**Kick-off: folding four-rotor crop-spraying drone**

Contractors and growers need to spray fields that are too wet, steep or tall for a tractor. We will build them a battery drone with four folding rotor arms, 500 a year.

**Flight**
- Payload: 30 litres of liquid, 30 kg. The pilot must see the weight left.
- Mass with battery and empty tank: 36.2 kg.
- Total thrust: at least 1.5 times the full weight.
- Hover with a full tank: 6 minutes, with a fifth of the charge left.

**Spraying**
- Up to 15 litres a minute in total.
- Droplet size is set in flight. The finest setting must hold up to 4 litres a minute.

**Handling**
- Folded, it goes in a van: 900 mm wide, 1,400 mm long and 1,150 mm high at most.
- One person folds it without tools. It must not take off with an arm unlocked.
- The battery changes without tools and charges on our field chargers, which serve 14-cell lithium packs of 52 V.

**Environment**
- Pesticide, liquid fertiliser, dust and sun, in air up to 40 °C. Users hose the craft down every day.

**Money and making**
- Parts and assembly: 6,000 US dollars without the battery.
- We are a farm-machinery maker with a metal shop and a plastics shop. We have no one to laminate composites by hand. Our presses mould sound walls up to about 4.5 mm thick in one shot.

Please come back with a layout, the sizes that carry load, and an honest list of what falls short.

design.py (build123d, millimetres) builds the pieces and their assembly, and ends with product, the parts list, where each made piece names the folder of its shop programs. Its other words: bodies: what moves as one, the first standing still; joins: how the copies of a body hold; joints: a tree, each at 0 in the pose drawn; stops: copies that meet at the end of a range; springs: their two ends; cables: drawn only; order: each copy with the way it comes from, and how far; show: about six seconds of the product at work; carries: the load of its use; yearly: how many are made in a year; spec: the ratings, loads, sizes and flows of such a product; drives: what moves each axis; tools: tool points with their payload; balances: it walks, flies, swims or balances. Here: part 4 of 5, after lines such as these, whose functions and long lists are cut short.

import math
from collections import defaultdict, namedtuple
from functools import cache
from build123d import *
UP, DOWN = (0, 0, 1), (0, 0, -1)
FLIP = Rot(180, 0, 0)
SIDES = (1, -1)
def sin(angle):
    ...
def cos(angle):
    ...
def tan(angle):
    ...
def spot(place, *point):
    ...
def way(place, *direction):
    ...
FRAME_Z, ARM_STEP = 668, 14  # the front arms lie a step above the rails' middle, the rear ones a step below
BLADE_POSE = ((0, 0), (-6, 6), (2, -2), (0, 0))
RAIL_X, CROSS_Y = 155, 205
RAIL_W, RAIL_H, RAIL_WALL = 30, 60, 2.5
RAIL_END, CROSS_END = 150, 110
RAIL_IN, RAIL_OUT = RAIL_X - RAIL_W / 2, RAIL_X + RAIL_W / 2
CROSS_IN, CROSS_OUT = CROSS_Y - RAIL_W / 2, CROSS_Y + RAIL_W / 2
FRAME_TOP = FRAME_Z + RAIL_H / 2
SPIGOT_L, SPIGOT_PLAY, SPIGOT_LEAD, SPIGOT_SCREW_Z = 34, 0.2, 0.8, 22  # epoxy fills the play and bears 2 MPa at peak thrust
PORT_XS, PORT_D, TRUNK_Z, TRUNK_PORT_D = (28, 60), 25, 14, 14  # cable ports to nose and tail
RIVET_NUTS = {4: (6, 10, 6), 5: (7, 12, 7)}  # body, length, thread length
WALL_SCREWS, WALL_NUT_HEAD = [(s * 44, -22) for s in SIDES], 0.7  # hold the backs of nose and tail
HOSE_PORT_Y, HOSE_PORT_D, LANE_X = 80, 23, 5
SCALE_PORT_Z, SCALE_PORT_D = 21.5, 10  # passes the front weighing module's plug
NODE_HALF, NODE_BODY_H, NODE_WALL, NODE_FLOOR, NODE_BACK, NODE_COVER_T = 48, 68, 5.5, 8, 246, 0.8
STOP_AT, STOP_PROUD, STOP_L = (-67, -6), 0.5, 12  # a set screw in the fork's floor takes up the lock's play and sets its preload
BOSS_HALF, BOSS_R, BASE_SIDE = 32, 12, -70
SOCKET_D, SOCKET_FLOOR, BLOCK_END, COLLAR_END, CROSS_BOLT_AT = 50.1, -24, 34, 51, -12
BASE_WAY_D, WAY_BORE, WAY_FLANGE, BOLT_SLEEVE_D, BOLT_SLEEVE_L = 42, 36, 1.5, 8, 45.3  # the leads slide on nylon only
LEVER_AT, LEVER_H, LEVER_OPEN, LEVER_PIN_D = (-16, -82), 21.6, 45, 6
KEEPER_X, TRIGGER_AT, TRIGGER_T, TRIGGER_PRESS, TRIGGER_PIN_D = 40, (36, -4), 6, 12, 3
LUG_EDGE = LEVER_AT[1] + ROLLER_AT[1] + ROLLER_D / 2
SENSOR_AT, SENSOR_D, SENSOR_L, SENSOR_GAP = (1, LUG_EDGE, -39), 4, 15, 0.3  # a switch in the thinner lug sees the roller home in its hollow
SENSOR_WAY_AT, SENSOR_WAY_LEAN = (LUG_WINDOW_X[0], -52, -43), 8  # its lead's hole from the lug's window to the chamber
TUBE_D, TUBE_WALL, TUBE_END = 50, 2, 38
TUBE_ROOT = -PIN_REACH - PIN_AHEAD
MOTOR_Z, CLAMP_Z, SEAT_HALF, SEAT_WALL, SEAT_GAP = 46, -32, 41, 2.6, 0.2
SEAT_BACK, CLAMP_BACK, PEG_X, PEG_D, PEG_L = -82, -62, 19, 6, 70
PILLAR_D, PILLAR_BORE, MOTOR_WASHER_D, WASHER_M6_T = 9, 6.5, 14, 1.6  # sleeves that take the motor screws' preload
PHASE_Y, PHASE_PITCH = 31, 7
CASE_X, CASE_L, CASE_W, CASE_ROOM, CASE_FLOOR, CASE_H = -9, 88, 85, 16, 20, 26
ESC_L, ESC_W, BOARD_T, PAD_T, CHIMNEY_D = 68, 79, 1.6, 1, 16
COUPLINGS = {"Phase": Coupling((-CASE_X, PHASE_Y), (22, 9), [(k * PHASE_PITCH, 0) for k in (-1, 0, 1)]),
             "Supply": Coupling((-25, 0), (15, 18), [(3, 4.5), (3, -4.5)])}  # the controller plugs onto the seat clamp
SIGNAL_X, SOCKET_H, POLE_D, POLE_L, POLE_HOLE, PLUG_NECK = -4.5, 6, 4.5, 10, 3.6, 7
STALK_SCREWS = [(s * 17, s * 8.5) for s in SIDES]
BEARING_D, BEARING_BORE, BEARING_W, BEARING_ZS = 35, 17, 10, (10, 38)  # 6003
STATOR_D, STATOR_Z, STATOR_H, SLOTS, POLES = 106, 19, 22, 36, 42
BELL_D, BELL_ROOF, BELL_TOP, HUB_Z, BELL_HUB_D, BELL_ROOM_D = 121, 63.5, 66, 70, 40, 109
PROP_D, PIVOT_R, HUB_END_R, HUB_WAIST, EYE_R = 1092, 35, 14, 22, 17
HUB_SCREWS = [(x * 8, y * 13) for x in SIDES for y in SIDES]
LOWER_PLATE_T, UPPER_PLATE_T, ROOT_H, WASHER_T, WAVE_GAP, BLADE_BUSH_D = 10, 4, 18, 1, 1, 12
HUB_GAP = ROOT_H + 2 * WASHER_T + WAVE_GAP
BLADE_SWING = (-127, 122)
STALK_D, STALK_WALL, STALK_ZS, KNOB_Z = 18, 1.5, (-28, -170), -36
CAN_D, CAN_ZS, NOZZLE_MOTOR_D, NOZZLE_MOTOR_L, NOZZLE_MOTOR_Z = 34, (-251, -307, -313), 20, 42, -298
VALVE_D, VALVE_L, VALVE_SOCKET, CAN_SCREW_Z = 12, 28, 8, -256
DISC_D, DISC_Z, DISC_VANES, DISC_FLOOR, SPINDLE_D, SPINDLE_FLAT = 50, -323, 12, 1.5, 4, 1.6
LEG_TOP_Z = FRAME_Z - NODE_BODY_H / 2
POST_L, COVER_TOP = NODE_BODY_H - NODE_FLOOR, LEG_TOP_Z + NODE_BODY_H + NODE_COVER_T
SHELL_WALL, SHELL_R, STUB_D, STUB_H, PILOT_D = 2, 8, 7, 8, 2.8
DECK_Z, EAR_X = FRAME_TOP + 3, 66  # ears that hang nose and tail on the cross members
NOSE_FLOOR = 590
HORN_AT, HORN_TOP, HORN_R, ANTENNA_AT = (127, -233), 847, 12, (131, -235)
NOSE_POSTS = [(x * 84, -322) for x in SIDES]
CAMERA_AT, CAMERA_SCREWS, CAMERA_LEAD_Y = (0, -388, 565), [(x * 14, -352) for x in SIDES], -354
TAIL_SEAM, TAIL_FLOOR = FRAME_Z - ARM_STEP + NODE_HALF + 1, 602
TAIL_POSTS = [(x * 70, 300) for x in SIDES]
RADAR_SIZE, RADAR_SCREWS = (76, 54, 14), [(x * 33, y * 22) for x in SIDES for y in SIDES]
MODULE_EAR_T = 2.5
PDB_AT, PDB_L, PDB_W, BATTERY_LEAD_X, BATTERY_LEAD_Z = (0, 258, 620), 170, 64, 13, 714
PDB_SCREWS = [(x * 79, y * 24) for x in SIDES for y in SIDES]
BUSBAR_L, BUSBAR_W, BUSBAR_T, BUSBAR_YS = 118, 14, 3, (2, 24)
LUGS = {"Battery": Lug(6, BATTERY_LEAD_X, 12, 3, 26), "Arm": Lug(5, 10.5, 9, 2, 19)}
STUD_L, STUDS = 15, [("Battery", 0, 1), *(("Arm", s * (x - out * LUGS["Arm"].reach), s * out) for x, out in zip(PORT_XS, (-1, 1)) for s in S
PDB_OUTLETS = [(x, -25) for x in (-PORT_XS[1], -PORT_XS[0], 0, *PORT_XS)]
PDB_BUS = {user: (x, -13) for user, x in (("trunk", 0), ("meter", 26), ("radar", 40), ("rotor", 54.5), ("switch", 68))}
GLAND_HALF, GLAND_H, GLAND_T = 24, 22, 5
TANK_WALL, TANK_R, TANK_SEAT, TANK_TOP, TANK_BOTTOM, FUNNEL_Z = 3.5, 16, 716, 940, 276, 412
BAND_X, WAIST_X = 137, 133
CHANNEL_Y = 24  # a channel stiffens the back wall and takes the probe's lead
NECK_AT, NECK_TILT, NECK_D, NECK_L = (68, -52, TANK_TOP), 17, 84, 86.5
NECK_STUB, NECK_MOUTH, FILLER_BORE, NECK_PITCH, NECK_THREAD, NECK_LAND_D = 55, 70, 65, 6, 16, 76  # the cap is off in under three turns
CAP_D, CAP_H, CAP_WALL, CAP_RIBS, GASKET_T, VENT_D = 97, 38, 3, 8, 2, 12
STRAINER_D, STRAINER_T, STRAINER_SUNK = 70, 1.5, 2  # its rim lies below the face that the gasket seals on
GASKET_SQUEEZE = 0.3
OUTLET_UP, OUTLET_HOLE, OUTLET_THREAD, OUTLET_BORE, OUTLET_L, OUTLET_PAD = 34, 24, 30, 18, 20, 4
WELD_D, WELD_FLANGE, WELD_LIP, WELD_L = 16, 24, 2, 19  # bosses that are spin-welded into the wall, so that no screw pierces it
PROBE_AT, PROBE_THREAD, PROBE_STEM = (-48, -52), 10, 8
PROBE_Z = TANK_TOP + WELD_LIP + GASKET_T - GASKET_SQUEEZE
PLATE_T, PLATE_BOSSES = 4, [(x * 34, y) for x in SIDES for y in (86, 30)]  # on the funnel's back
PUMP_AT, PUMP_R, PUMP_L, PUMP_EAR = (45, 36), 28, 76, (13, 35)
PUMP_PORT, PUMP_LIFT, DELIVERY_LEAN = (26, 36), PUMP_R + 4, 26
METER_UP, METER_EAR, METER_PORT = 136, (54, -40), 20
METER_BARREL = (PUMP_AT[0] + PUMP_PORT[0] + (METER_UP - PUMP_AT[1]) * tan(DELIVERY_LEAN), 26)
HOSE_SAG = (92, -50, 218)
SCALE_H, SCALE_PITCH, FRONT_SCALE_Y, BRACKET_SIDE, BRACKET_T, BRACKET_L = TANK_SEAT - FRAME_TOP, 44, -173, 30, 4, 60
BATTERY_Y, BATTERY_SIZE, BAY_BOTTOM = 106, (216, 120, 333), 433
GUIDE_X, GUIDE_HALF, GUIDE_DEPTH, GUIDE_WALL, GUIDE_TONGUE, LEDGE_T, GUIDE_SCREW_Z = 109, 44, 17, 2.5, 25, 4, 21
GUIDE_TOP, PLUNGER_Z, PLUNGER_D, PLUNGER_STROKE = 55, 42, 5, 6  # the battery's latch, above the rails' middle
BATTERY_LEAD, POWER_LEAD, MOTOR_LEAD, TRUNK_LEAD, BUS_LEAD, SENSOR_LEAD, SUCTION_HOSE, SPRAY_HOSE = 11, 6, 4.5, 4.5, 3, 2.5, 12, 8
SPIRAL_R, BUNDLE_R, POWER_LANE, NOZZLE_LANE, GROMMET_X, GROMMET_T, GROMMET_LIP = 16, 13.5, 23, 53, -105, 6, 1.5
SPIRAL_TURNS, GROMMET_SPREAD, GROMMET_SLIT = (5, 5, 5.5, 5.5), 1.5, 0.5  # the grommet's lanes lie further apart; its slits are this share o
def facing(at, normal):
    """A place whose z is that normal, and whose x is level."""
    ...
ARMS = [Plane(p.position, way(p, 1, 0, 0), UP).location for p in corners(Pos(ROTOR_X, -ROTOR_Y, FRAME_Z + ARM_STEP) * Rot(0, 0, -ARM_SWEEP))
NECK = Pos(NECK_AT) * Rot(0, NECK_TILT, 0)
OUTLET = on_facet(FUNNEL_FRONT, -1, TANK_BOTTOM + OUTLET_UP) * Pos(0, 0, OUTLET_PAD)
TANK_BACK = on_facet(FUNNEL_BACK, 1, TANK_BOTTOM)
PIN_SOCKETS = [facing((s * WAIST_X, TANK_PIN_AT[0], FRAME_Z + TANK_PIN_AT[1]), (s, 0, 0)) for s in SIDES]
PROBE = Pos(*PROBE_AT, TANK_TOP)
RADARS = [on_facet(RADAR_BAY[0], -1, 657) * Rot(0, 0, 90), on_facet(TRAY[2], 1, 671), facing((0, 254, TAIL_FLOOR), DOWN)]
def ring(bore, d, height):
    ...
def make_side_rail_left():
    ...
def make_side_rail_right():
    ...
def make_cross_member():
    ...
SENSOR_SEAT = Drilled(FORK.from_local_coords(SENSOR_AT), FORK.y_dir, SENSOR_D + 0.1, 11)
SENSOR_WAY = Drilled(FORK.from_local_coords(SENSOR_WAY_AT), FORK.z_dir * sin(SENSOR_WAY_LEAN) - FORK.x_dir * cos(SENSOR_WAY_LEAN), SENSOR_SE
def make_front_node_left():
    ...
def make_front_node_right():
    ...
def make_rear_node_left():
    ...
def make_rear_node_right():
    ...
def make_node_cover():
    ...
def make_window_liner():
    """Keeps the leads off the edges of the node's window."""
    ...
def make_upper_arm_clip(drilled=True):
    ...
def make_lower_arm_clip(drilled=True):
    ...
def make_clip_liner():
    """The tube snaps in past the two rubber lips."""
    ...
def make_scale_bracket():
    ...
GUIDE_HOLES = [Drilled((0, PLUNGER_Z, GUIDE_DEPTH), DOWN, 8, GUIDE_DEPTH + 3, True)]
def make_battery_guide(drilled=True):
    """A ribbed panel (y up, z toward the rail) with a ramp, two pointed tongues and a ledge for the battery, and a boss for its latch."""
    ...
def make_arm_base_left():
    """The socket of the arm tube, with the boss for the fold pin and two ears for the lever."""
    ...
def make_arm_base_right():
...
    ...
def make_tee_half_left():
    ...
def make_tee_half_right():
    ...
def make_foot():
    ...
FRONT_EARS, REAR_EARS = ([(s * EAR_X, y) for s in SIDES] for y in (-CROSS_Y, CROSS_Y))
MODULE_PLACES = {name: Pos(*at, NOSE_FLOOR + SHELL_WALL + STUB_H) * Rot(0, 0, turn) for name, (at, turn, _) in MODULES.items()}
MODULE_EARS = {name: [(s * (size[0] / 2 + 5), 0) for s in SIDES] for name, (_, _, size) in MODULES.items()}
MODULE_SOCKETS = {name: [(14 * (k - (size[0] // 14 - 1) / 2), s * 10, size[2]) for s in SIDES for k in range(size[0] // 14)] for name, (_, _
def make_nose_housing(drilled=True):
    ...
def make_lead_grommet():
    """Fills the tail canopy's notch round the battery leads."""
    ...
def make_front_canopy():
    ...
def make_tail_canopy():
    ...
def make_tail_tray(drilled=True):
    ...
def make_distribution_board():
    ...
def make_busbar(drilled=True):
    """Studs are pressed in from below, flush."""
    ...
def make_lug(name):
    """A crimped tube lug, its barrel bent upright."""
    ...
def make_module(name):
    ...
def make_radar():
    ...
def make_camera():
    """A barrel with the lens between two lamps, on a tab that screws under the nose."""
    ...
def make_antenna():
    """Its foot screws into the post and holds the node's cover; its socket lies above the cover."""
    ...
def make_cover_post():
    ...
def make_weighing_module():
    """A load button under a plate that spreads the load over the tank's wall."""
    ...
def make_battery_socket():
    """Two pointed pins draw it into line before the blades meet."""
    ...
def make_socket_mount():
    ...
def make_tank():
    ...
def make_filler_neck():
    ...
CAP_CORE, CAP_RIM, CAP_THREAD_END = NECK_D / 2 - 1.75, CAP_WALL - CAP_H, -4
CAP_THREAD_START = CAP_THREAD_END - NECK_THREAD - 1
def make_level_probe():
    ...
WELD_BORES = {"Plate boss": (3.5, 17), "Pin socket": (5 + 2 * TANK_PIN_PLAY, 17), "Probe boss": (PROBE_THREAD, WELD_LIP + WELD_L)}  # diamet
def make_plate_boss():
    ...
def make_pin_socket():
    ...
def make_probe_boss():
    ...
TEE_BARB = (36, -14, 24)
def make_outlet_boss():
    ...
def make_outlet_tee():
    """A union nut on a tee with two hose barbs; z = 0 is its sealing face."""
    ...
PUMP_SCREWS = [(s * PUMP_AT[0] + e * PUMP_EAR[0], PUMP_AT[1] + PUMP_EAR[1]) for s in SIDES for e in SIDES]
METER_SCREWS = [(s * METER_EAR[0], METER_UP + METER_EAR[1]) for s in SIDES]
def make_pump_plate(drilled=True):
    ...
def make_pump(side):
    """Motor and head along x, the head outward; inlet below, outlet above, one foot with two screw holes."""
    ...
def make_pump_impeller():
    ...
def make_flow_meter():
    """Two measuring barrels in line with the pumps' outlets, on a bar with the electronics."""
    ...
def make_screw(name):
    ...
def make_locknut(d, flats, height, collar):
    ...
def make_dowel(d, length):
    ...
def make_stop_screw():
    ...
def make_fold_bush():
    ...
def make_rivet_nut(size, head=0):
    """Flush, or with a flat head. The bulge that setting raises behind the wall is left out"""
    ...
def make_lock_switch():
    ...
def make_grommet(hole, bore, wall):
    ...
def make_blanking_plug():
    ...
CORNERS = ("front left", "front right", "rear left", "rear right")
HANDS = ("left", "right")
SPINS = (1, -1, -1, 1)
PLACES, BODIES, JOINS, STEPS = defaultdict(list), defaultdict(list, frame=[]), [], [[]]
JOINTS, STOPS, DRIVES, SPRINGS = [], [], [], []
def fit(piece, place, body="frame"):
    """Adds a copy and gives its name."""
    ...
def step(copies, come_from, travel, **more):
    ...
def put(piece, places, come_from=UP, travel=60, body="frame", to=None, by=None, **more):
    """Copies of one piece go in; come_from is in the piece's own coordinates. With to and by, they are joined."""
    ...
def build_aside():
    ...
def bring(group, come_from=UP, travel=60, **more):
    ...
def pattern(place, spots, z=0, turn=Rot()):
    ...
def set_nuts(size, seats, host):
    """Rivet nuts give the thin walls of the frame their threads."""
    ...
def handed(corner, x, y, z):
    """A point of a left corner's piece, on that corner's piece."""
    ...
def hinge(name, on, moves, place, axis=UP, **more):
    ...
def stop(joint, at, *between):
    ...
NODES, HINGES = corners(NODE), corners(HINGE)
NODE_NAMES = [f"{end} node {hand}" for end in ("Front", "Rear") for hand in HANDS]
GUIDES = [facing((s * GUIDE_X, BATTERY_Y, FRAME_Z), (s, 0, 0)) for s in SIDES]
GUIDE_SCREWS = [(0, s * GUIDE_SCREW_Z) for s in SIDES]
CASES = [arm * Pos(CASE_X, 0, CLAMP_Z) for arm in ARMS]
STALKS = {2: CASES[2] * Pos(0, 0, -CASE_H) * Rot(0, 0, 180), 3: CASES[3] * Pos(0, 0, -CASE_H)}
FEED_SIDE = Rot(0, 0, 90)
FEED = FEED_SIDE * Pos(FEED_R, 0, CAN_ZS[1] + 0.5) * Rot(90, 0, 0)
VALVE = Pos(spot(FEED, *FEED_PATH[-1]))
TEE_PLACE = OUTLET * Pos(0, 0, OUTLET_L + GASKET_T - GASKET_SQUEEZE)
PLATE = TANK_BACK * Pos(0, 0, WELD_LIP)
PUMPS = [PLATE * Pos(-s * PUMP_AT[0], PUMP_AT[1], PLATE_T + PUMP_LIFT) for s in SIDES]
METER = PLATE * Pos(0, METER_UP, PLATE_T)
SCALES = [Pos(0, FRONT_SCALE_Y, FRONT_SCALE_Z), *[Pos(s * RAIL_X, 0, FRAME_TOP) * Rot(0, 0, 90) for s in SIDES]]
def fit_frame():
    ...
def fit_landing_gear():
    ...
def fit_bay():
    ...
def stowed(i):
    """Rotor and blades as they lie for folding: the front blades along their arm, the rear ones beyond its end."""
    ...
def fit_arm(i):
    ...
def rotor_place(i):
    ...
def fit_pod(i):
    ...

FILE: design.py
def fit_nozzle(i):
    at, arm, disc_body = STALKS[i], f"{CORNERS[i]} arm", f"{HANDS[i % 2]} disc"
    build_aside()
    put("Stalk head", at, body=arm)
    tube = put("Stalk tube", at * Pos(0, 0, STALK_ZS[1]), DOWN, body=arm)
    put("Stalk knob", at * Pos(STALK_HEAD_HOLES[0].at) * Rot(-90, 0, 0), body=arm)
    put("Nozzle housing", at, DOWN, body=arm, to=tube, by="glue")
    build_aside()
    can = put("Nozzle can", at * FEED_SIDE, body=arm)
    motor, shaft = fit("Nozzle motor", at * Pos(0, 0, NOZZLE_MOTOR_Z), arm), fit("Nozzle spindle", at * Pos(0, 0, DISC_Z), disc_body)
    step([motor, shaft], UP, 90)
    JOINS.append([motor, can, "glue"])
    pipe = put("Feed pipe", at * FEED, (0, 1, 0), 70, arm, can, "glue")
    put("Drip valve", at * VALVE, body=arm, to=pipe, by="press")  # the toothed collet of its push-in end grips the pipe
    put("Shaft seal", at * Pos(0, 0, CAN_ZS[2] + 1), DOWN, body=arm, to=can, by="press")
    put("Feed ring", at, DOWN, body=arm, to=can, by="glue")
    put("Spray disc", at * Pos(0, 0, DISC_Z), DOWN, body=disc_body)
    put("Disc screw", at * Pos(0, 0, DISC_Z) * FLIP, travel=15, body=disc_body)
    bring(f"{CORNERS[i]} nozzle", DOWN, 60)
    for hole in HOUSING_HOLES:
        put("Can screw", at * facing(hole.at, -Vector(hole.along)), travel=15, body=arm)
    bring(f"{CORNERS[i]} stalk", DOWN, 30)
    put("Stalk screw", pattern(at, STALK_SCREWS, -7, FLIP), travel=16, body=arm)
    hinge(f"{HANDS[i % 2]} nozzle", arm, disc_body, at * Pos(0, 0, NOZZLE_MOTOR_Z))
    DRIVES.append({"joint": f"{HANDS[i % 2]} nozzle", "by": [motor, shaft], "rated": 0.038, "peak": 0.1, "speed": 15000 * 6})


def fit_propeller(i):
    rotor, at = f"{CORNERS[i]} bell", rotor_place(i) * Pos(0, 0, HUB_Z + LOWER_PLATE_T)
    put("Lower hub plate", at * Pos(0, 0, -LOWER_PLATE_T), body=rotor)
    put("Hub screw", pattern(at, HUB_SCREWS), body=rotor)
    put("Hub post", at, body=rotor)
    put("Blade bush", pattern(at, PIVOTS), body=rotor)
    put("Blade washer", pattern(at, PIVOTS), body=rotor)
    roots = [at * Rot(0, 0, 180 * k) * Pos(PIVOT_R, 0, WASHER_T + ROOT_H / 2) * Rot(0, 0, BLADE_POSE[i][k]) for k in (0, 1)]
    bodies = [f"{CORNERS[i]} wing {k + 1}" for k in (0, 1)]
    blades, hand = [], "CCW" if SPINS[i] > 0 else "CW"
    for root, body in zip(roots, bodies):
        build_aside()
        core = put(f"Blade core {hand}", root, body=body)
        blades.append(put(f"Blade {hand}", root, body=body, to=core, by="overmould"))
        bring(f"{body} moulding")
    washers = put("Blade washer", pattern(at, PIVOTS, WASHER_T + ROOT_H), body=rotor)
    put("Wave washer", pattern(at, PIVOTS, HUB_GAP - WAVE_GAP), body=rotor)
    put("Upper hub plate", at * Pos(0, 0, HUB_GAP), body=rotor)
    put("Blade screw", pattern(at, PIVOTS, HUB_GAP + UPPER_PLATE_T), body=rotor)
    put("Post screw", at * Pos(0, 0, HUB_GAP + UPPER_PLATE_T), body=rotor)
    for k in (0, 1):
        name, ends = f"{CORNERS[i]} blade {k + 1}", sorted(SPINS[i] * end - BLADE_POSE[i][k] for end in BLADE_SWING)
        hinge(name, rotor, bodies[k], roots[k], range=ends, holds_by=[washers[k], blades[k]])


def fit_nose_and_tail():
    for shell, radars, ear_spots, end, member in (("Nose housing", RADARS[:1], FRONT_EARS, -1, "Cross member-1"), ("Tail tray", RADARS[1:], REAR_EARS, 1, "Cross member-2")):
        wall = facing((0, end * CROSS_OUT, FRAME_Z), (0, end, 0))
        set_nuts(4, pattern(Pos(), ear_spots, FRAME_TOP), member)
        put("Wall nut", pattern(wall, WALL_SCREWS), travel=15, to=member, by="crimp")
        put(shell, Pos(), (0, end, 0))
        put("Deck screw", pattern(wall, WALL_SCREWS, WALL_NUT_HEAD + SHELL_WALL + 0.08), travel=20)
        put("Trunk grommet", wall * Pos(0, TRUNK_Z, SHELL_WALL + 0.4), travel=15, to=member, by="press")
        for radar in radars:
            put("Radar", radar, travel=30)
            put("Radar screw", pattern(radar, RADAR_SCREWS, 4), travel=30)
            put("Radar nut", pattern(radar, RADAR_SCREWS, -SHELL_WALL, FLIP), travel=8)
    put("Camera", Pos(CAMERA_AT), DOWN, 30)
    put("Cover screw", pattern(Pos(), CAMERA_SCREWS, NOSE_FLOOR - 4, FLIP), travel=20)
    for name, place in MODULE_PLACES.items():
        put(name, place, travel=130)
        put("Module screw", pattern(place, MODULE_EARS[name], MODULE_EAR_T), travel=130)
    posts = [(s * ANTENNA_AT[0], end * ANTENNA_AT[1]) for end in SIDES for s in SIDES]
    put("Cover post", pattern(Pos(), posts, LEG_TOP_Z + NODE_FLOOR), travel=80)
    for place in NODES:
        rise = round(way(place, *UP).Z)
        put("Node cover", Pos(0, 0, COVER_TOP - NODE_COVER_T * (rise > 0) - place.position.Z) * place, (0, 0, rise), 30)
    put("Antenna", pattern(Pos(), posts[:2], COVER_TOP), travel=30)
    put("Node screw", pattern(Pos(), posts[2:], COVER_TOP), travel=30)
    build_aside()
    board, bars = put("Distribution board", Pos(PDB_AT)), pattern(Pos(PDB_AT), [(0, y) for y in BUSBAR_YS], BOARD_T)
    for pole, place in zip(("plus", "minus"), bars):
        build_aside()
        bar = put("Busbar", place)
        for lug, x, _ in STUDS:
            put(f"{lug} stud", place * Pos(x, 0), DOWN, 20, to=bar, by="press")
        bring(f"{pole} bar")
        JOINS.append([bar, board, "solder"])
    bring("distribution", UP, 100)
    put("Module screw", pattern(Pos(PDB_AT), PDB_SCREWS, BOARD_T), travel=100)
    for place, turn in zip(bars, (0, 180)):
        for lug, x, out in STUDS:
            seat = place * Rot(0, 0, turn) * Pos(x, 0, BUSBAR_T)
            put(f"{lug} lug", seat * Rot(0, 0, 90 - 90 * out), travel=100)
            put(f"{lug} lug nut", seat * Pos(0, 0, LUGS[lug].thick), travel=100)
    put("Lead grommet", Pos(0, CROSS_Y + 13 + GLAND_T, TAIL_SEAM) * Rot(90, 0, 0), (0, 1, 0), to="Battery socket-1", by="glue")
    for cover, ear_spots, post_spots in (("Front canopy", FRONT_EARS, NOSE_POSTS), ("Tail canopy", REAR_EARS, TAIL_POSTS)):
        put(cover, Pos(), travel=170)
        put("Deck screw", pattern(Pos(), ear_spots, DECK_Z + SHELL_WALL), travel=130)
        put("Module screw", pattern(Pos(), post_spots, DECK_Z + SHELL_WALL), travel=130)


def fit_tank():
    build_aside()
    tank = put("Tank", Pos())
    put("Outlet boss", OUTLET, to=tank, by="weld")
    neck = put("Filler neck", NECK, to=tank, by="weld")
    put("Outlet gasket", OUTLET * Pos(0, 0, OUTLET_L))
    put("Outlet tee", TEE_PLACE)
    put("Probe boss", PROBE, to=tank, by="weld")
    put("Probe gasket", PROBE * Pos(0, 0, WELD_LIP))
    put("Level probe", Pos(*PROBE_AT, PROBE_Z), travel=650)
    for socket in PIN_SOCKETS:
        put("Pin socket", socket, to=tank, by="weld")
    put("Plate boss", pattern(TANK_BACK, PLATE_BOSSES), to=tank, by="weld")
    put("Pump plate", PLATE)
    put("Plate screw", pattern(PLATE, PLATE_BOSSES, PLATE_T))
    put("Flow meter", METER)
    for s, hand, place in zip(SIDES, HANDS, PUMPS):
        axle = place * Pos(-s * PUMP_PORT[0], 0) * Rot(0, s * 90, 0)
        pump, impeller = fit(f"Pump {hand}", place), fit("Pump impeller", axle, f"{hand} impeller")
        step([pump, impeller], way(place, *UP), 60)
        hinge(f"{hand} pump", "frame", f"{hand} impeller", axle)
        DRIVES.append({"joint": f"{hand} pump", "by": [pump, impeller], "rated": 0.19, "peak": 0.4, "speed": 4000 * 6})
    put("Unit screw", pattern(PLATE, PUMP_SCREWS + METER_SCREWS, PLATE_T + 4))
    bring("tank", path=[[0, 0, 200], [0, 40, 0], [0, 0, 320]])
    JOINS.extend([tank, f"Weighing module-{k + 1}", "rests"] for k in range(len(SCALES)))
    for socket in PIN_SOCKETS:  # the pins keep the tank in the frame, and their play leaves its weight on the modules
        put("Tank pin", socket * Pos(0, 0, RAIL_OUT - WAIST_X), travel=50)
    put("Strainer", NECK * Pos(0, 0, NECK_L - STRAINER_SUNK), travel=90, to=neck, by="rests")
    seat = NECK * Pos(0, 0, NECK_L + GASKET_T - GASKET_SQUEEZE)
    build_aside()
    cap = put("Tank cap", seat, body="cap")
    put("Vent valve", seat * Pos(0, 0, CAP_WALL), body="cap", to=cap, by="press")
    put("Cap gasket", seat * Pos(0, 0, -GASKET_T), DOWN, body="cap", to=cap, by="press")
    bring("cap", way(NECK, *UP), 50)
    JOINTS.append({"name": "filler cap", "type": "screw", "on": "frame", "moves": "cap", "at": list(seat.position), "axis": list(way(NECK, *UP)),
                   "pitch": NECK_PITCH, "range": [0, 360 * NECK_THREAD / NECK_PITCH], "comes_out": True})


def fit_battery():
    for guide in GUIDES:
        put("Battery guide", guide, DOWN)
        put("Rail screw", pattern(guide, GUIDE_SCREWS, RAIL_IN - GUIDE_X - GUIDE_WALL, FLIP))
    place, latch = Pos(0, BATTERY_Y, BAY_BOTTOM + LEDGE_T), GUIDES[1] * Pos(GUIDE_HOLES[0].at)
    battery = put("Battery", place, travel=400, body="battery")  # turned round, its plug would land on the tank
    plunger = [fit("Plunger body", latch), fit("Plunger pin", latch, "plunger")]
    step(plunger, way(latch, *UP), 30)
    JOINTS.append({"name": "battery latch", "type": "slide", "on": "frame", "moves": "plunger", "at": list(latch.position), "axis": list(way(latch, *UP)),
                   "range": [0, PLUNGER_STROKE], "holds_by": plunger})
    JOINTS.append({"name": "battery lift", "type": "slide", "on": "frame", "moves": "battery", "at": list(place.position), "axis": list(UP), "range": [0, 300],
                   "comes_out": True, "after": {"battery latch": PLUNGER_STROKE}, "holds_by": [plunger[1], battery]})
    stop("battery lift", 0, battery, "Battery guide-1")


fit_frame()
fit_landing_gear()
fit_bay()
for corner in range(4):
    fit_arm(corner)
    fit_pod(corner)
for corner in STALKS:
    fit_nozzle(corner)
fit_nose_and_tail()
fit_tank()
for corner in range(4):
    fit_propeller(corner)
fit_battery()

# ---------------------------------------------------------------- leads and hoses

# Rails:
#   52 V, 210 A and 480 A peak: battery (switch and fuse in the pack), socket, two 35 mm2 leads, lugs on the busbars' M6 studs. The pack's switch cuts all drives.
#   52 V, 3 A each: five fused outlets of the distribution board, for two nozzles, two pumps (four-core leads with the spray bus) and the power module.
#   12 V, 5 A: power module, to the modules in the nose, and through the flight controller and the trunk to the board's sockets.
# Two CAN buses leave the flight controller: the rotor bus has only the four controllers on it, the spray bus all else.
#   The eight-core trunk takes both to the tail, with 12 V and a wire for each rear lock switch.
# Rotor motors, 70 A in hover and 120 A peak: three 6 mm2 leads to the phase plug of the controller in the pod, which measures its current and trips at 160 A.
#   It draws 53 A in hover by two 10 mm2 leads, from lugs on the busbars' M5 studs to its supply plug, which also takes the rotor bus and the arm lamp's lead.
# Nozzle and pump motors have their drivers inside. The level probe plugs into the flow meter, and that into the spray bus.
# Camera (video pair), front lock switches and side weighing modules go to the flight controller; front radar and front weighing module to the power module's hub;
#   the antennas to the receiver; rear lock switches and rear radars to their sockets on the board.
# Each pump displaces 3 cm3 a turn: 7.5 litres a minute need 1.9 bar in hose, valve and feed pipe, which is 24 W of its 80.
# Hoses end in their units' union nuts, and signal leads in keyed, sealed plugs, 9.5 across at the end that is drawn in; both are drawn as plain ends
CABLES = []
RED, DARK, HOSE = "#b3261e rubber", "black rubber", "#e4e2e8 rubber"
PLUS_Z, MINUS_Z, OUTLET_Z, BUS_Z, HOSE_Z, TOP_Z = (FRAME_Z + z for z in (1.5, 7.7, -4, -8, -10, TRUNK_Z))  # lanes inside the frame
INNER_X, INNER_Y, OUTER_X, OUTER_Y = RAIL_X - 4, CROSS_Y - 4, RAIL_X + LANE_X, CROSS_Y + 3
PDB_TOP = PDB_AT[2] + BOARD_T


def lay(d, finish, *runs, radius=3.5):
    """A lead or hose along runs of (body, corners); each bend has a radius of so many diameters, or what its legs allow."""
    bodies, points = zip(*[(body, Vector(point)) for body, run in runs for point in run])
    legs = [b - a for a, b in zip(points, points[1:])]
    angles = [0, *(a.get_angle(b) for a, b in zip(legs, legs[1:])), 0]
    wanted = [radius * d * tan(angle / 2) for angle in angles]
    share = [min(1, leg.length / (a + b + 0.01)) for leg, a, b in zip(legs, wanted, wanted[1:])]
    through = [(bodies[0], points[0], legs[0].normalized())]
    for k in range(1, len(legs)):
        before, after, setback = legs[k - 1].normalized(), legs[k].normalized(), wanted[k] * min(share[k - 1:k + 1])
        middle = (points[k] + (after - before) * (setback / 4 / cos(angles[k] / 4) ** 2), (before + after).normalized())
        bend = [(points[k] - before * setback, before), middle, (points[k] + after * setback, after)] if angles[k] > 30 or abs(legs[k - 1].length - legs[k].length) > 0.01 else [middle]
        through += [(bodies[k], *mark) for mark in bend if (mark[0] - through[-1][1]).length > 0.5 < (mark[0] - points[-1]).length][:3 if setback > 0.5 else 1]
    through.append((bodies[-1], points[-1], legs[-1].normalized()))
    CABLES.append({"d": d, "finish": finish, "through": [[body, list(point), list(along)] for body, point, along in through]})


def on_frame(side, *points):
    """A run on the frame, from its corners on the left side."""
    return "frame", [(side * x, y, z) for x, y, z in points]


def on_arm(i, place, *points):
    return f"{CORNERS[i]} arm", [spot(place, *point) for point in points]


def from_board(x, y, z, lane_y, lug=None):
    """Up from a socket or lug of the distribution board, and forward."""
    return [(x, PDB_AT[1] + y, PDB_TOP + (BUSBAR_T + LUGS[lug].height if lug else 0)), (x, PDB_AT[1] + y, z), (x, lane_y, z)]


def along_rail(z):
    return [(INNER_X, INNER_Y, z), (INNER_X, -INNER_Y, z)]


def to_module(name, socket, z):
    x, y, top = spot(MODULE_PLACES[name], *MODULE_SOCKETS[name][socket])
    return "frame", [(x, y, z), (x, y, top + 4)]


def from_module(name, socket, z):
    return "frame", to_module(name, socket, z)[1][::-1]


def through_arm(i, lane):
    """Through the fold, past the cross bolt and along the tube in a heat-set coil. Lane is an angle from the tube's floor.

    The coil holds 230 mm more than its length in front and 270 at the rear; folding draws out 160 at most, and it springs back."""
    eighths, (start, end) = round(8 * SPIRAL_TURNS[i]), (TUBE_ROOT + 10, GROMMET_X - 12)
    coil = [(end + (start - end) * k / eighths, SPIRAL_R, lane * (GROMMET_SPREAD if k < eighths else 1) + 45 * k) for k in range(eighths, -1, -1)]
    marks = [*((TUBE_ROOT + x, BUNDLE_R, coil[0][2]) for x in (-44, CROSS_BOLT_AT)), *coil, (GROMMET_X + 10, *coil[-1][1:])]
    points = [(x, r * sin(angle), -r * cos(angle)) for x, r, angle in marks]
    return ("frame", [spot(ARMS[i], *points[0])]), on_arm(i, ARMS[i], *points[1:])


def wire_arm(i):
    side, front, supply = SIDES[i % 2], i < 2, COUPLINGS["Supply"]
    plug, axis = CASES[i] * Pos(*supply.at, PLUG_NECK), -CLAMP_Z - PLUG_NECK
    for finish, bar, z, (x, y) in zip((RED, DARK), BUSBAR_YS, (PLUS_Z, MINUS_Z), supply.poles):
        inside = from_board(PORT_XS[0], bar, z, INNER_Y, "Arm") + along_rail(z) if front else [*from_board(PORT_XS[1], bar, z, OUTER_Y, "Arm"), (RAIL_IN - 8, OUTER_Y, z)]
        lay(POWER_LEAD, finish, on_frame(side, *inside), *through_arm(i, math.copysign(POWER_LANE, y)), on_arm(i, plug, (x, y, axis), (x, y, 0)))
    if front:
        source = from_module("Flight controller", 9 if side > 0 else 5, BUS_Z), on_frame(side, (PORT_XS[1], -CROSS_OUT - 15, BUS_Z), (PORT_XS[1], -OUTER_Y, BUS_Z), (RAIL_IN, -OUTER_Y, BUS_Z))
    else:
        source = [on_frame(side, *from_board(*PDB_BUS["rotor"], BUS_Z, OUTER_Y), (RAIL_IN, OUTER_Y, BUS_Z))]
    lay(BUS_LEAD, DARK, *source, *through_arm(i, 0), on_arm(i, plug, (SIGNAL_X, 0, axis - 13), (SIGNAL_X, 0, 0)))
    for x, _ in COUPLINGS["Phase"].poles:
        lay(MOTOR_LEAD, DARK, on_arm(i, ARMS[i], (x, PHASE_Y, CLAMP_Z + PLUG_NECK), (x, PHASE_Y, MOTOR_Z + 4), (x, 42, MOTOR_Z + STATOR_Z - 4)))
    lay(SENSOR_LEAD, DARK, on_arm(i, plug, (SIGNAL_X + 3, 0, 0), (SIGNAL_X + 3, 0, axis + 16)), on_arm(i, ARMS[i], (0, -7, 16), (TUBE_END - 12, -7, 16)))
    in_lug = [*(SENSOR_WAY.at + SENSOR_WAY.along * depth for depth in (SENSOR_WAY.depth + 4, -8)),
              *(SENSOR_SEAT.at + SENSOR_SEAT.along * depth for depth in (SENSOR_WAY_AT[1] - LUG_EDGE, SENSOR_GAP + SENSOR_L))]
    switch = "frame", [spot(NODES[i] * handed(i, *point)) for point in in_lug]
    way_in = [(PDB_BUS["switch"][0], CROSS_Y - 7, OUTLET_Z), *((CROSS_END + x, CROSS_Y + y, BUS_Z - 4) for x, y in ((-20, -7), (15, -7), (25, 13)))]
    if front:
        source = from_module("Flight controller", 4 if side > 0 else 0, OUTLET_Z), on_frame(side, (way_in[0][0], -CROSS_OUT - 15, OUTLET_Z), *((x, -y, z) for x, y, z in way_in))
    else:
        source = [on_frame(side, *from_board(*PDB_BUS["switch"], OUTLET_Z, 0)[:2], *way_in)]
    lay(SENSOR_LEAD, DARK, *source, switch)


def wire_body():
    for side, finish, bar in zip(SIDES, (RED, DARK), BUSBAR_YS):
        lay(BATTERY_LEAD, finish, on_frame(side, *from_board(BATTERY_LEAD_X, bar, BATTERY_LEAD_Z, CROSS_Y + 13, "Battery")), radius=3.2)
    for side, (_, y), module, socket in ((1, PDB_BUS["trunk"], "Flight controller", 2), (-1, PDB_OUTLETS[2], "Power module", 4)):
        trunk = [*from_board(2.4, y, TOP_Z, INNER_Y), *along_rail(TOP_Z), (2.4, -INNER_Y, TOP_Z), (2.4, -CROSS_OUT - 12, TOP_Z)]
        lay(TRUNK_LEAD, DARK, on_frame(side, *trunk), to_module(module, socket, TOP_Z))
    for side in SIDES:
        scale_lead = [(OUTER_X, 0, FRAME_TOP), (OUTER_X, 0, TOP_Z), (OUTER_X, -OUTER_Y, TOP_Z), (CROSS_END - SPIGOT_L, -OUTER_Y, TOP_Z),
                      (PORT_XS[0], -OUTER_Y, MINUS_Z), (PORT_XS[0], -CROSS_OUT - 15, MINUS_Z)]
        lay(BUS_LEAD, DARK, on_frame(side, *scale_lead), to_module("Flight controller", 3 if side > 0 else 1, MINUS_Z))
        x, y = ANTENNA_AT
        coax = [(x - 5, y, COVER_TOP + 12), (x - 40, y, COVER_TOP + 12)]
        lay(SENSOR_LEAD, DARK, on_frame(side, *coax), to_module("Positioning receiver", 4 if side > 0 else 1, COVER_TOP + 12))
    over = NOSE_FLOOR + 54
    for name, socket, to in (("Positioning receiver", 0, 8), ("Power module", 0, 6)):
        lay(BUS_LEAD, DARK, from_module(name, socket, over), to_module("Flight controller", to, over))
    lay(BUS_LEAD, DARK, on_frame(1, *(spot(RADARS[0], 0, 0, -depth) for depth in (0, 20))), to_module("Power module", 1, over + 10))
    lay(BUS_LEAD, DARK, on_frame(1, (0, CAMERA_LEAD_Y, NOSE_FLOOR), (0, CAMERA_LEAD_Y, over + 5)), to_module("Flight controller", 7, over + 5))
    lay(BUS_LEAD, DARK, on_frame(1, (0, FRONT_SCALE_Y - 12, FRAME_Z + SCALE_PORT_Z), (0, -CROSS_IN - 8, FRAME_Z + SCALE_PORT_Z),
                                 (0, 8 - CROSS_OUT, TOP_Z + 4), (0, -CROSS_OUT - 12, TOP_Z + 4)), to_module("Power module", 5, TOP_Z + 4))
    (x, y), beside, above, below = PDB_BUS["radar"], PDB_L / 2 + 6, PDB_TOP + 36, PDB_AT[2] - 6
    lay(BUS_LEAD, DARK, on_frame(1, *from_board(x, y, above, PDB_AT[1] + PDB_W / 2 + 6), *(spot(RADARS[1], 0, 0, -depth) for depth in (14, 0))))
    middle = RADARS[2].position.Y
    lay(BUS_LEAD, DARK, on_frame(-1, *from_board(x, y, above, 0)[:2], (beside, middle, above), (beside, middle, below), (0, middle, below), RADARS[2].position))


def plumb(k):
    """One side of the spray system: tank, pump, flow meter, rear arm, nozzle; and the leads of pump and nozzle."""
    side, i, stalk = SIDES[k], k + 2, STALKS[k + 2]
    barb = spot(TEE_PLACE, *TEE_BARB)
    head, barrel, delivery = PUMPS[0] * Pos(-PUMP_PORT[0], 0), spot(METER, -METER_BARREL[0], 0, METER_BARREL[1]), way(PLATE, -sin(DELIVERY_LEAN), cos(DELIVERY_LEAN))
    lay(SUCTION_HOSE, HOSE, on_frame(side, barb, barb + Vector(46, 0, 0), HOSE_SAG, spot(head, 0, -76), spot(head, 0, -PUMP_PORT[1])))
    lay(SUCTION_HOSE, HOSE, on_frame(side, head.position + delivery * PUMP_PORT[1], barrel - delivery * METER_PORT))
    rise = [barrel + delivery * METER_PORT, barrel + delivery * 2 * METER_PORT, (OUTER_X, HOSE_PORT_Y, 560), (OUTER_X, HOSE_PORT_Y, HOSE_Z), (OUTER_X, CROSS_IN + 6, HOSE_Z)]
    axis, lane, inlet = ARMS[i].position.Z - stalk.position.Z, -NOZZLE_LANE * side, spot(VALVE, 0, 0, VALVE_L - VALVE_SOCKET)
    lay(SPRAY_HOSE, HOSE, on_frame(side, *rise), *through_arm(i, lane), on_arm(i, stalk, (0, inlet.Y, axis + 10), inlet), radius=3.2)
    lay(MOTOR_LEAD, DARK, on_frame(side, *from_board(*PDB_OUTLETS[4], OUTLET_Z, OUTER_Y), (RAIL_IN - 8, OUTER_Y, OUTLET_Z)), *through_arm(i, -lane),
        on_arm(i, stalk, (0, -5, axis + 10), (0, -5, NOZZLE_MOTOR_Z + NOZZLE_MOTOR_L)))
    down = lambda z, more: [(INNER_X, INNER_Y, z), (INNER_X, HOSE_PORT_Y + more, z), (INNER_X, HOSE_PORT_Y + more, LEG_TOP_Z - 6), (140, 50 + more, 590), (118, 50 + more, 540),
                            (118, 50 + more, BAY_BOTTOM)]
    pump = [spot(METER, -80, 14, 9), spot(METER, -80, -14, 9), *(spot(PUMPS[0], 14, y) for y in (44, PUMP_R - 4))]
    lay(MOTOR_LEAD, DARK, on_frame(side, *from_board(*PDB_OUTLETS[3], OUTLET_Z, INNER_Y), *down(OUTLET_Z, -2), *pump))
    if side < 0:
        lay(BUS_LEAD, DARK, on_frame(side, *from_board(*PDB_BUS["meter"], BUS_Z, INNER_Y), *down(BUS_Z, 3), *(spot(METER, x, 14, 14) for x in (-85, -61))))
        down_back = [(PROBE_AT[1] + 12.5, PROBE_Z + 2), (31, TANK_TOP + 3), (41, TANK_TOP - 12), (41, 898), (CHANNEL_Y + 2, 878), (CHANNEL_Y + 2, 452), (40, 435)]
        probe = [(-PROBE_AT[0], y, z) for y, z in down_back]
        lay(SENSOR_LEAD, HOSE, on_frame(side, *probe, spot(METER, PROBE_AT[0], 20, 7)))


for corner in range(4):
    wire_arm(corner)
wire_body()
for hand in range(2):
    plumb(hand)

# ---------------------------------------------------------------- pieces

BLACK, ANODISED, GREEN, PALE = "#1c1c20 plastic", "#222226 anodised", "#aadc8c plastic", "#dddbe2 plastic"
AL, HARD_AL, NYLON, STAINLESS = "aluminium 6061-T6", "aluminium 7075-T6", "PA6-GF30", "stainless steel 303"
MADE = [(("Side rail left", "Side rail right", "Cross member", "Scale bracket", "Latch lever", "Controller case", "Motor base", "Motor bell",
          "Stalk head", "Stalk tube", "Nozzle can", "Feed ring", "Leg loop", "Cross brace", "Pump plate", *NODE_NAMES), AL, ANODISED),
        (("Arm base left", "Arm base right", "Lower hub plate", "Upper hub plate"), HARD_AL, ANODISED),
        (("Hub post", "Bearing spacer", "Shaft spacer", "Motor pillar", "Trigger"), AL, "aluminium"),
        (("Lock roller", "Blade bush"), "stainless steel 420", "stainless steel"),
        (("Fold pin", "Keeper stud", "Motor shaft", "Shaft retainer"), STAINLESS, "stainless steel"),
        (("Trigger spring", "Feed pipe"), "stainless steel 304", "stainless steel"),
        (("Rotor yoke",), "mild steel S235", "zinc steel"),
        (("Node cover",), "aluminium 5052-H32", ANODISED),
        (("Busbar",), "copper", "tin"),
        (("Upper arm clip", "Lower arm clip", "Motor seat", "Seat clamp", "Blade CCW", "Blade CW", "Blade core CCW", "Blade core CW",
          "Nozzle housing", "Spray disc", "Leg socket", "Tee half left", "Tee half right", "Nose housing"), NYLON, BLACK),
        (("Battery guide",), NYLON, "#b4b3ba plastic"),
        (("Pod shell left", "Pod shell right"), "PC-ABS", PALE),
        (("Pod cover",), "PC-ABS", BLACK),
        (("Front canopy", "Tail canopy", "Tail tray"), "PC-ABS", GREEN),
        (("Tank", "Outlet boss", "Filler neck", *WELD_BORES), "HDPE", "#aeadb6 plastic"),
        (("Way liner",), "PA6", BLACK),
        (("Foot", "Clip liner", "Arm grommet", "Window liner", "Lead grommet"), "rubber EPDM", "black rubber"),
        (("Thermal pad",), "silicone", "grey rubber"),
        (("Controller board", "Distribution board"), "FR4", "green")]
A2 = {"material": "stainless steel A2-70", "finish": "stainless steel"}

# Each screw that goes into metal without a locknut gets thread locker, which has no join of its own
SCREWS = {"Frame screw": "ISO7380 M6x16", "Socket screw": "ISO7380 M6x16", "Rail screw": "ISO7380 M5x16", "Unit screw": "ISO7380 M4x8", "Clamp screw": "ISO4762 M4x16",
          "Cross bolt": "ISO4762 M5x60", "Motor screw": "ISO4762 M6x90", "Board screw": "ISO4762 M3x8", "Stalk screw": "ISO4762 M4x14", "Hub screw": "ISO4762 M4x20",
          "Blade screw": "ISO7380 M8x35", "Post screw": "ISO7380 M5x45", "Case screw": "TAPPING 3.5x30", "Cover screw": "TAPPING 3.5x13",
          "Module screw": "TAPPING 3.5x9.5", "Shell screw": "TAPPING 2.2x9.5", "Radar screw": "ISO4762 M3x12", "Disc screw": "ISO4762 M2x6",
          "Deck screw": "ISO7380 M4x16", "Tank pin": "ISO7380 M5x45", "Plate screw": "TAPPING 4.8x19", "Can screw": "ISO7380 M3x8", "Node screw": "ISO7380 M5x10"}


def thread(male, d, pitch, start, end):
    return {"male": male, "d": d, "pitch": pitch, "from": list(start), "to": list(end)}


def unit(name, finish, grams, **more):
    return {"bought": name, "finish": finish, "grams": grams, **more}


OUTRUNNER, NOZZLE_DRIVE, PUMP = "frameless outrunner motor 106 x 22, 95 rpm/V, 54 V 2600 W", "brushless motor 20 x 42 with driver, 54 V 60 W, IP67", "brushless motor 54 V 80 W with driver and flexible-impeller pump head, 2.5 bar, IP66"
PLUNGER = "sprung indexing plunger M8 with rest position, pin 5"
PIECES = {name: {"folder": name.lower().replace(" ", "_"), "material": material, "finish": finish} for names, material, finish in MADE for name in names} | {
    **{name: {"bought": standard, **A2} for name, standard in SCREWS.items()},
    "Clamp nut": {"bought": "ISO10511 M4", **A2},
    "Radar nut": {"bought": "ISO10511 M3", **A2},
    "Fold nut": {"bought": "ISO10511 M6", **A2},
    "Fold washer": unit("large washer 6.4 x 18 x 1.6", "stainless steel", 2.8, material="stainless steel 304"),
    "Stop screw": {"bought": f"ISO4026 M6x{STOP_L}", **A2},
    "Seat pin": {"bought": f"ISO2338 {PEG_D}x{PEG_L}", **A2},
    "Bolt sleeve": unit("nylon spacer sleeve 5.2 x 8 x 45", "white plastic", 1.5, material="PA6"),
    "Socket limiter": unit("knurled compression limiter M6 with flange, 9 x 4", "stainless steel", 1.7, material=STAINLESS),
    "Cover post": unit("hexagon spacer post M5 x 60, male and female", "aluminium", 9, material=AL,
                       threads=[thread(True, 5, 0.8, (0, 0, 0), (0, 0, -7)), thread(False, 5, 0.8, (0, 0, POST_L), (0, 0, POST_L - 12))]),
    **{f"{name} stud": {"bought": f"STUD M{lug.stud}x{STUD_L}", **A2} for name, lug in LUGS.items()},
    **{f"{name} lug nut": {"bought": f"ISO10511 M{lug.stud}", **A2} for name, lug in LUGS.items()},
    "Battery lug": unit("tinned crimp lug 35 mm2 M6, 90 degrees, with sealing sleeve", "tin", 14, material="copper"),
    "Arm lug": unit("tinned crimp lug 10 mm2 M5, 90 degrees, with sealing sleeve", "tin", 5, material="copper"),
    **{f"{name} {half}": unit(f"sealed power connector {half}, {poles}, 100 V 90 A, 150 A peak, IP67", finish, 7, material=material)
       for name, poles in (("Phase", "3 poles"), ("Supply", "2 poles and 6 signal contacts")) for half, finish, material in (("socket", BLACK, NYLON), ("plug", "black rubber", "TPE"))},
    "Potting": unit("heat-conducting polyurethane potting resin", BLACK, 38, material="resin"),
    "Tank cap": unit("ribbed tank cap, coarse thread 84 x 6, with vent hole", BLACK, 55, material="PP",
                     threads=[thread(False, NECK_D, NECK_PITCH, (0, 0, CAP_THREAD_END), (0, 0, CAP_THREAD_START))]),
    "Motor washer": unit("washer 6.4 x 14 x 1.6", "stainless steel", 1.5, material="stainless steel 304"),
    "Wave washer": unit("wave spring 13 x 24 x 0.3, three waves, 1.5 high when free, 175 N/mm", "stainless steel", 0.8, material="stainless spring steel 301"),
    "Lever pin": unit("grooved pin ISO 8741 6 x 36", "stainless steel", 8, material=STAINLESS),
    "Trigger pin": unit("grooved pin ISO 8741 3 x 20", "stainless steel", 1.1, material=STAINLESS),
    "Bearing outer ring": {"bought": "BEARING 6003"},
    "Bearing inner ring": {"bought": "BEARING 6003"},
    "Fold bush": unit("flanged bronze bush 10 x 12 x 14", "bronze", 6, material="phosphor bronze"),
    "Blade washer": unit("thrust washer 12 x 26 x 1", "black plastic", 0.6, material="acetal (POM)"),
    "Arm tube": unit("roll-wrapped carbon fibre tube 50 x 46, cut and drilled", "#202024 plastic", 290, material="carbon fibre"),
    "Stator": unit(OUTRUNNER, "copper", 760),
    "Magnet ring": unit(OUTRUNNER, "steel", 120),
    "Nozzle motor": unit(NOZZLE_DRIVE, "steel", 58),
    "Nozzle spindle": unit(NOZZLE_DRIVE, "stainless steel", 6, material="stainless steel 316", threads=[thread(False, 2, 0.4, (0, 0, DISC_FLOOR), (0, 0, DISC_FLOOR + 6))]),
    "Pump left": unit(PUMP, BLACK, 456),
    "Pump right": unit(PUMP, BLACK, 456),
    "Pump impeller": unit(PUMP, BLACK, 60),
    "Shaft seal": unit("shaft seal 4 x 12 x 4", "black rubber", 1, material="rubber FKM"),
    "Drip valve": unit("anti-drip check valve 0.2 bar, push-in ends 8 and 5", "dark grey plastic", 6, material="PP"),
    "Stalk knob": unit("thumb screw M5 with dog point and locking patch", "dark grey plastic", 7, threads=[thread(True, 5, 0.8, (0, 0, 1), (0, 0, -5))]),
    "Plunger body": unit(PLUNGER, "stainless steel", 7, material=STAINLESS, threads=[thread(True, 8, 1.25, (0, 0, 0), (0, 0, -GUIDE_DEPTH))]),
    "Plunger pin": unit(PLUNGER, BLACK, 8, material=STAINLESS),
    "Flow meter": unit("two-channel ultrasonic flow meter 12 V 1 W", BLACK, 190),
    "Outlet tee": unit("hose tee 12 with union nut M30 x 2", BLACK, 30, material="PP", threads=[thread(False, OUTLET_THREAD, 2, (0, 0, 0), (0, 0, -11))]),
    "Outlet gasket": unit("flat gasket 18 x 30 x 2", "black rubber", 1, material="rubber FKM"),
    "Cap gasket": unit("flat gasket 65 x 81 x 2", "black rubber", 7, material="rubber FKM"),
    "Strainer": unit("filler strainer basket 65", "white plastic", 16, material="PP"),
    "Vent valve": unit("push-in tank vent valve 12", "black rubber", 3, material="rubber FKM"),
    "Probe gasket": unit("flat gasket 10 x 22 x 2", "black rubber", 1, material="rubber FKM"),
    "Level probe": unit("level sensor 8 x 630 with thread M10, 12 V 0.2 W", "#aeadb6 plastic", 50, threads=[thread(True, PROBE_THREAD, 1.5, (0, 0, 0), (0, 0, -20))]),
    **{name: unit(f"rivet nut M{size}, {head} head", "aluminium", 0.7, material="aluminium 5052-H32", threads=[thread(False, size, pitch, (0, 0, threaded - length), (0, 0, -length))])
       for name, size, pitch, head in (("Rivet nut M4", 4, 0.7, "flush"), ("Rivet nut M5", 5, 0.8, "flush"), ("Wall nut", 4, 0.7, "flat")) for _, length, threaded in [RIVET_NUTS[size]]},
    **{f"{name} grommet": unit(f"split rubber grommet {hole}", "black rubber", 1, material="rubber FKM")
       for name, hole in (("Hose", HOSE_PORT_D), ("Trunk", TRUNK_PORT_D), ("Scale", SCALE_PORT_D))},
    "Chimney bush": unit("cable bush 15 x 16", BLACK, 0.3, material="PA6"),
    "Drain eyelet": unit("eyelet 4 x 2", "aluminium", 0.1, material="aluminium 5052-H32"),
    "Blanking plug": unit("blanking plug 15", "black rubber", 2, material="rubber EPDM"),
    "Arm lamp": unit("LED navigation lamp on a tube plug 46, 12 V 2 W", BLACK, 22),
    "Lock switch": unit("flush inductive sensor 4 x 15, range 0.8 mm, normally open, 12 V 0.1 W, IP67", BLACK, 2),
    "Weighing module": unit("weighing module 100 kg, 12 V 0.2 W, IP67", BLACK, 35),
    "Radar": unit("millimetre-wave radar 12 V 3 W, IP67", "#3c3c44 plastic", 70),
    "Camera": unit("FPV camera with two lamps 12 V 8 W, IP67", BLACK, 90),
    "Antenna": unit("helical GNSS antenna on a mast M5", BLACK, 26, threads=[thread(True, 5, 0.8, (0, 0, 0), (0, 0, -8))]),
    "Flight controller": unit("flight controller with radio and video link, two CAN buses, 12 V 4 W, IP67", BLACK, 105),
    "Positioning receiver": unit("RTK receiver 12 V 2 W, IP67", BLACK, 50),
    "Power module": unit("DC/DC converter, power supply 54 V to 12 V 60 W, with CAN hub, IP67", BLACK, 75),
    "Battery socket": unit("battery blade connector with guide pins, 60 V 300 A, 500 A peak", BLACK, 130),
    "Socket mount": unit("rubber mounting grommet 9 with steel sleeve for M4", "black rubber", 1, material="rubber EPDM"),
    "Battery": unit("lithium battery 14S 30 Ah 52 V with switch, fuse, protection and thermistor", "#8e8d95 plastic", 11600)}
PIECES["Keeper stud"]["threads"] = [thread(True, 5, 0.8, (0, 0, KEEPER_RELIEF[1]), (0, 0, -KEEPER_THREAD))]
PIECES["Filler neck"]["threads"] = [thread(True, NECK_D, NECK_PITCH, (0, 0, NECK_L - 4), (0, 0, NECK_L - 6 - NECK_THREAD))]
for hand in HANDS:
    PIECES[f"Arm base {hand}"]["threads"] = [thread(False, 5, 0.8, (LEVER_AT[0] + KEEPER_X, BASE_SIDE, 0), (LEVER_AT[0] + KEEPER_X, BASE_SIDE + 6, 0))]


def spraying(turns):
    """Rotors, pumps and discs after so many turns."""
    spins = {f"{name} rotor": spin for name, spin in zip(CORNERS, SPINS)} | {f"{hand} {drive}": spin for hand in HANDS for drive, spin in (("pump", 1), ("nozzle", -1))}
    return {joint: 360 * turns * spin for joint, spin in spins.items()}


def each(joint, value, which=range(4)):
    return {f"{CORNERS[i]} {joint}": value for i in which}


SHOW_TURNS = 5
STOWED = {joint: value + spraying(SHOW_TURNS).get(joint, 0) for i in range(4) for joint, value in stowed(i).items()}


def copies(name, piece=None):
    piece = piece or make_screw(SCREWS[name])
    return [place * piece for place in PLACES[name]]


if __name__ == "__main__":
    assembly = Compound(children=[
        *copies("Cross member", make_cross_member()),  # Cross member
        *copies("Front node left", make_front_node_left()),  # Front node left
        *copies("Front node right", make_front_node_right()),  # Front node right
        *copies("Side rail left", make_side_rail_left()),  # Side rail left
        *copies("Side rail right", make_side_rail_right()),  # Side rail right
        *copies("Rear node left", make_rear_node_left()),  # Rear node left
        *copies("Rear node right", make_rear_node_right()),  # Rear node right
        *copies("Frame screw"),  # Frame screw
        *copies("Lock switch", make_lock_switch()),  # Lock switch
        *copies("Leg loop", make_leg_loop()),  # Leg loop
        *copies("Foot", make_foot()),  # Foot
        *copies("Leg socket", make_leg_socket()),  # Leg socket
        *copies("Clamp screw"),  # Clamp screw
        *copies("Clamp nut", make_locknut(4, 7, 3.2, 5)),  # Clamp nut
        *copies("Socket screw"),  # Socket screw
        *copies("Socket limiter", make_socket_limiter()),  # Socket limiter
        *copies("Cross brace", make_cross_brace()),  # Cross brace
        *copies("Tee half left", make_tee_half_left()),  # Tee half left
        *copies("Tee half right", make_tee_half_right()),  # Tee half right
        *copies("Upper arm clip", make_upper_arm_clip()),  # Upper arm clip
        *copies("Lower arm clip", make_lower_arm_clip()),  # Lower arm clip
        *copies("Clip liner", make_clip_liner()),  # Clip liner
        *copies("Node cover", make_node_cover()),  # Node cover
        *copies("Cover post", make_cover_post()),  # Cover post
        *copies("Node screw"),  # Node screw
        *copies("Rail screw"),  # Rail screw
        *copies("Battery guide", make_battery_guide()),  # Battery guide
        *copies("Scale bracket", make_scale_bracket()),  # Scale bracket
        *copies("Weighing module", make_weighing_module()),  # Weighing module
        *copies("Unit screw"),  # Unit screw
        *copies("Battery socket", make_battery_socket()),  # Battery socket
        *copies("Socket mount", make_socket_mount()),  # Socket mount
        *copies("Lead grommet", make_lead_grommet()),  # Lead grommet
        *copies("Arm base left", make_arm_base_left()),  # Arm base left
        *copies("Fold bush", make_fold_bush()),  # Fold bush
        *copies("Keeper stud", make_keeper_stud()),  # Keeper stud
        *copies("Arm tube", make_arm_tube()),  # Arm tube
        *copies("Cross bolt"),  # Cross bolt
        *copies("Latch lever", make_latch_lever()),  # Latch lever
        *copies("Trigger spring", make_trigger_spring()),  # Trigger spring
        *copies("Trigger", make_trigger()),  # Trigger
        *copies("Trigger pin", make_dowel(TRIGGER_PIN_D, 20)),  # Trigger pin
        *copies("Lock roller", make_lock_roller()),  # Lock roller
        *copies("Stop screw", make_stop_screw()),  # Stop screw
        *copies("Window liner", make_window_liner()),  # Window liner
        *copies("Way liner", make_way_liner()),  # Way liner
        *copies("Bolt sleeve", ring(5.2, BOLT_SLEEVE_D, BOLT_SLEEVE_L)),  # Bolt sleeve
        *copies("Fold washer", ring(6.4, 18, WASHER_M6_T)),  # Fold washer
        *copies("Lever pin", make_dowel(LEVER_PIN_D, 36)),  # Lever pin
        *copies("Fold pin", make_fold_pin()),  # Fold pin
        *copies("Fold nut", make_locknut(6, 10, 5.2, 7)),  # Fold nut
        *copies("Motor seat", make_motor_seat()),  # Motor seat
        *copies("Seat clamp", make_seat_clamp()),  # Seat clamp
        *copies("Seat pin", make_dowel(PEG_D, PEG_L)),  # Seat pin
        *copies("Motor pillar", make_motor_pillar()),  # Motor pillar
        *copies("Motor base", make_motor_base()),  # Motor base
        *copies("Bearing outer ring", ring(23.2, BEARING_D, BEARING_W)),  # Bearing outer ring
        *copies("Bearing inner ring", ring(BEARING_BORE, 22.8, BEARING_W)),  # Bearing inner ring
        *copies("Bearing spacer", make_bearing_spacer()),  # Bearing spacer
        *copies("Shaft spacer", make_shaft_spacer()),  # Shaft spacer
        *copies("Stator", make_stator()),  # Stator
        *copies("Motor bell", make_motor_bell()),  # Motor bell
        *copies("Motor shaft", make_motor_shaft()),  # Motor shaft
        *copies("Rotor yoke", make_rotor_yoke()),  # Rotor yoke
        *copies("Magnet ring", make_magnet_ring()),  # Magnet ring
        *copies("Shaft retainer", make_shaft_retainer()),  # Shaft retainer
        *copies("Motor washer", ring(6.4, MOTOR_WASHER_D, WASHER_M6_T)),  # Motor washer
        *copies("Motor screw"),  # Motor screw
        *copies("Arm lamp", make_arm_lamp()),  # Arm lamp
        *copies("Controller case", make_controller_case()),  # Controller case
        *copies("Drain eyelet", make_drain_eyelet()),  # Drain eyelet
        *copies("Thermal pad", make_thermal_pad()),  # Thermal pad
        *copies("Controller board", make_controller_board()),  # Controller board
        *copies("Board screw"),  # Board screw
        *copies("Phase socket", make_coupling_socket("Phase")),  # Phase socket
        *copies("Phase plug", make_coupling_plug("Phase")),  # Phase plug
        *copies("Supply socket", make_coupling_socket("Supply")),  # Supply socket
        *copies("Supply plug", make_coupling_plug("Supply")),  # Supply plug
        *copies("Potting", make_potting()),  # Potting
        *copies("Case screw"),  # Case screw
        *copies("Pod shell left", make_pod_shell_left()),  # Pod shell left
        *copies("Shell screw"),  # Shell screw
        *copies("Pod shell right", make_pod_shell_right()),  # Pod shell right
        *copies("Pod cover", make_pod_cover()),  # Pod cover
        *copies("Cover screw"),  # Cover screw
        *copies("Blanking plug", make_blanking_plug()),  # Blanking plug
        *copies("Arm base right", make_arm_base_right()),  # Arm base right
        *copies("Stalk head", make_stalk_head()),  # Stalk head
        *copies("Drip valve", make_drip_valve()),  # Drip valve
        *copies("Stalk knob", make_stalk_knob()),  # Stalk knob
        *copies("Can screw"),  # Can screw
        *copies("Stalk tube", make_stalk_tube()),  # Stalk tube
        *copies("Nozzle housing", make_nozzle_housing()),  # Nozzle housing
        *copies("Nozzle can", make_nozzle_can()),  # Nozzle can
        *copies("Nozzle motor", make_nozzle_motor()),  # Nozzle motor
        *copies("Nozzle spindle", make_nozzle_spindle()),  # Nozzle spindle
        *copies("Feed pipe", make_feed_pipe()),  # Feed pipe
        *copies("Shaft seal", ring(SPINDLE_D, 12, 4)),  # Shaft seal
        *copies("Feed ring", make_feed_ring()),  # Feed ring
        *copies("Spray disc", make_spray_disc()),  # Spray disc
        *copies("Stalk screw"),  # Stalk screw
        *copies("Nose housing", make_nose_housing()),  # Nose housing
        *copies("Radar", make_radar()),  # Radar
        *copies("Radar screw"),  # Radar screw
        *copies("Radar nut", make_locknut(3, 5.5, 2.4, 3.9)),  # Radar nut
        *copies("Disc screw"),  # Disc screw
        *copies("Arm grommet", make_arm_grommet()),  # Arm grommet
        *copies("Hose grommet", make_grommet(HOSE_PORT_D, HOSE_PORT_D - 2, RAIL_WALL)),  # Hose grommet
        *copies("Trunk grommet", make_grommet(TRUNK_PORT_D, TRUNK_PORT_D - 2, RAIL_WALL + SHELL_WALL + 0.4)),  # Trunk grommet
        *copies("Scale grommet", make_grommet(SCALE_PORT_D, BUS_LEAD + 0.5, RAIL_WALL)),  # Scale grommet
        *copies("Chimney bush", ring(2 * STALK_BORE, CHIMNEY_D - 0.06, CASE_H + RESIN_TOP + 1)),  # Chimney bush
        *copies("Tail tray", make_tail_tray()),  # Tail tray
        *copies("Camera", make_camera()),  # Camera
        *copies("Flight controller", make_module("Flight controller")),  # Flight controller
        *copies("Module screw"),  # Module screw
        *copies("Positioning receiver", make_module("Positioning receiver")),  # Positioning receiver
        *copies("Power module", make_module("Power module")),  # Power module
        *copies("Antenna", make_antenna()),  # Antenna
        *copies("Distribution board", make_distribution_board()),  # Distribution board
        *copies("Busbar", make_busbar()),  # Busbar
        *copies("Battery stud", ring(0, 6, STUD_L)),  # Battery stud
        *copies("Arm stud", ring(0, 5, STUD_L)),  # Arm stud
        *copies("Battery lug", make_lug("Battery")),  # Battery lug
        *copies("Arm lug", make_lug("Arm")),  # Arm lug
        *copies("Battery lug nut", make_locknut(6, 10, 5.2, 7)),  # Battery lug nut
        *copies("Arm lug nut", make_locknut(5, 8, 4.7, 6.2)),  # Arm lug nut
        *copies("Front canopy", make_front_canopy()),  # Front canopy
        *copies("Tail canopy", make_tail_canopy()),  # Tail canopy
        *copies("Tank", make_tank()),  # Tank
        *copies("Outlet boss", make_outlet_boss()),  # Outlet boss
        *copies("Filler neck", make_filler_neck()),  # Filler neck
        *copies("Outlet gasket", ring(OUTLET_BORE, OUTLET_THREAD, GASKET_T)),  # Outlet gasket
        *copies("Outlet tee", make_outlet_tee()),  # Outlet tee
        *copies("Level probe", make_level_probe()),  # Level probe
        *copies("Rivet nut M4", make_rivet_nut(4)),  # Rivet nut M4
        *copies("Rivet nut M5", make_rivet_nut(5)),  # Rivet nut M5
        *copies("Wall nut", make_rivet_nut(4, WALL_NUT_HEAD)),  # Wall nut
        *copies("Deck screw"),  # Deck screw
        *copies("Plate boss", make_plate_boss()),  # Plate boss
        *copies("Plate screw"),  # Plate screw
        *copies("Pin socket", make_pin_socket()),  # Pin socket
        *copies("Tank pin"),  # Tank pin
        *copies("Probe boss", make_probe_boss()),  # Probe boss
        *copies("Probe gasket", ring(PROBE_THREAD, 22, GASKET_T)),  # Probe gasket
        *copies("Pump plate", make_pump_plate()),  # Pump plate
        *copies("Flow meter", make_flow_meter()),  # Flow meter
        *copies("Pump left", make_pump(-1)),  # Pump left
        *copies("Pump impeller", make_pump_impeller()),  # Pump impeller
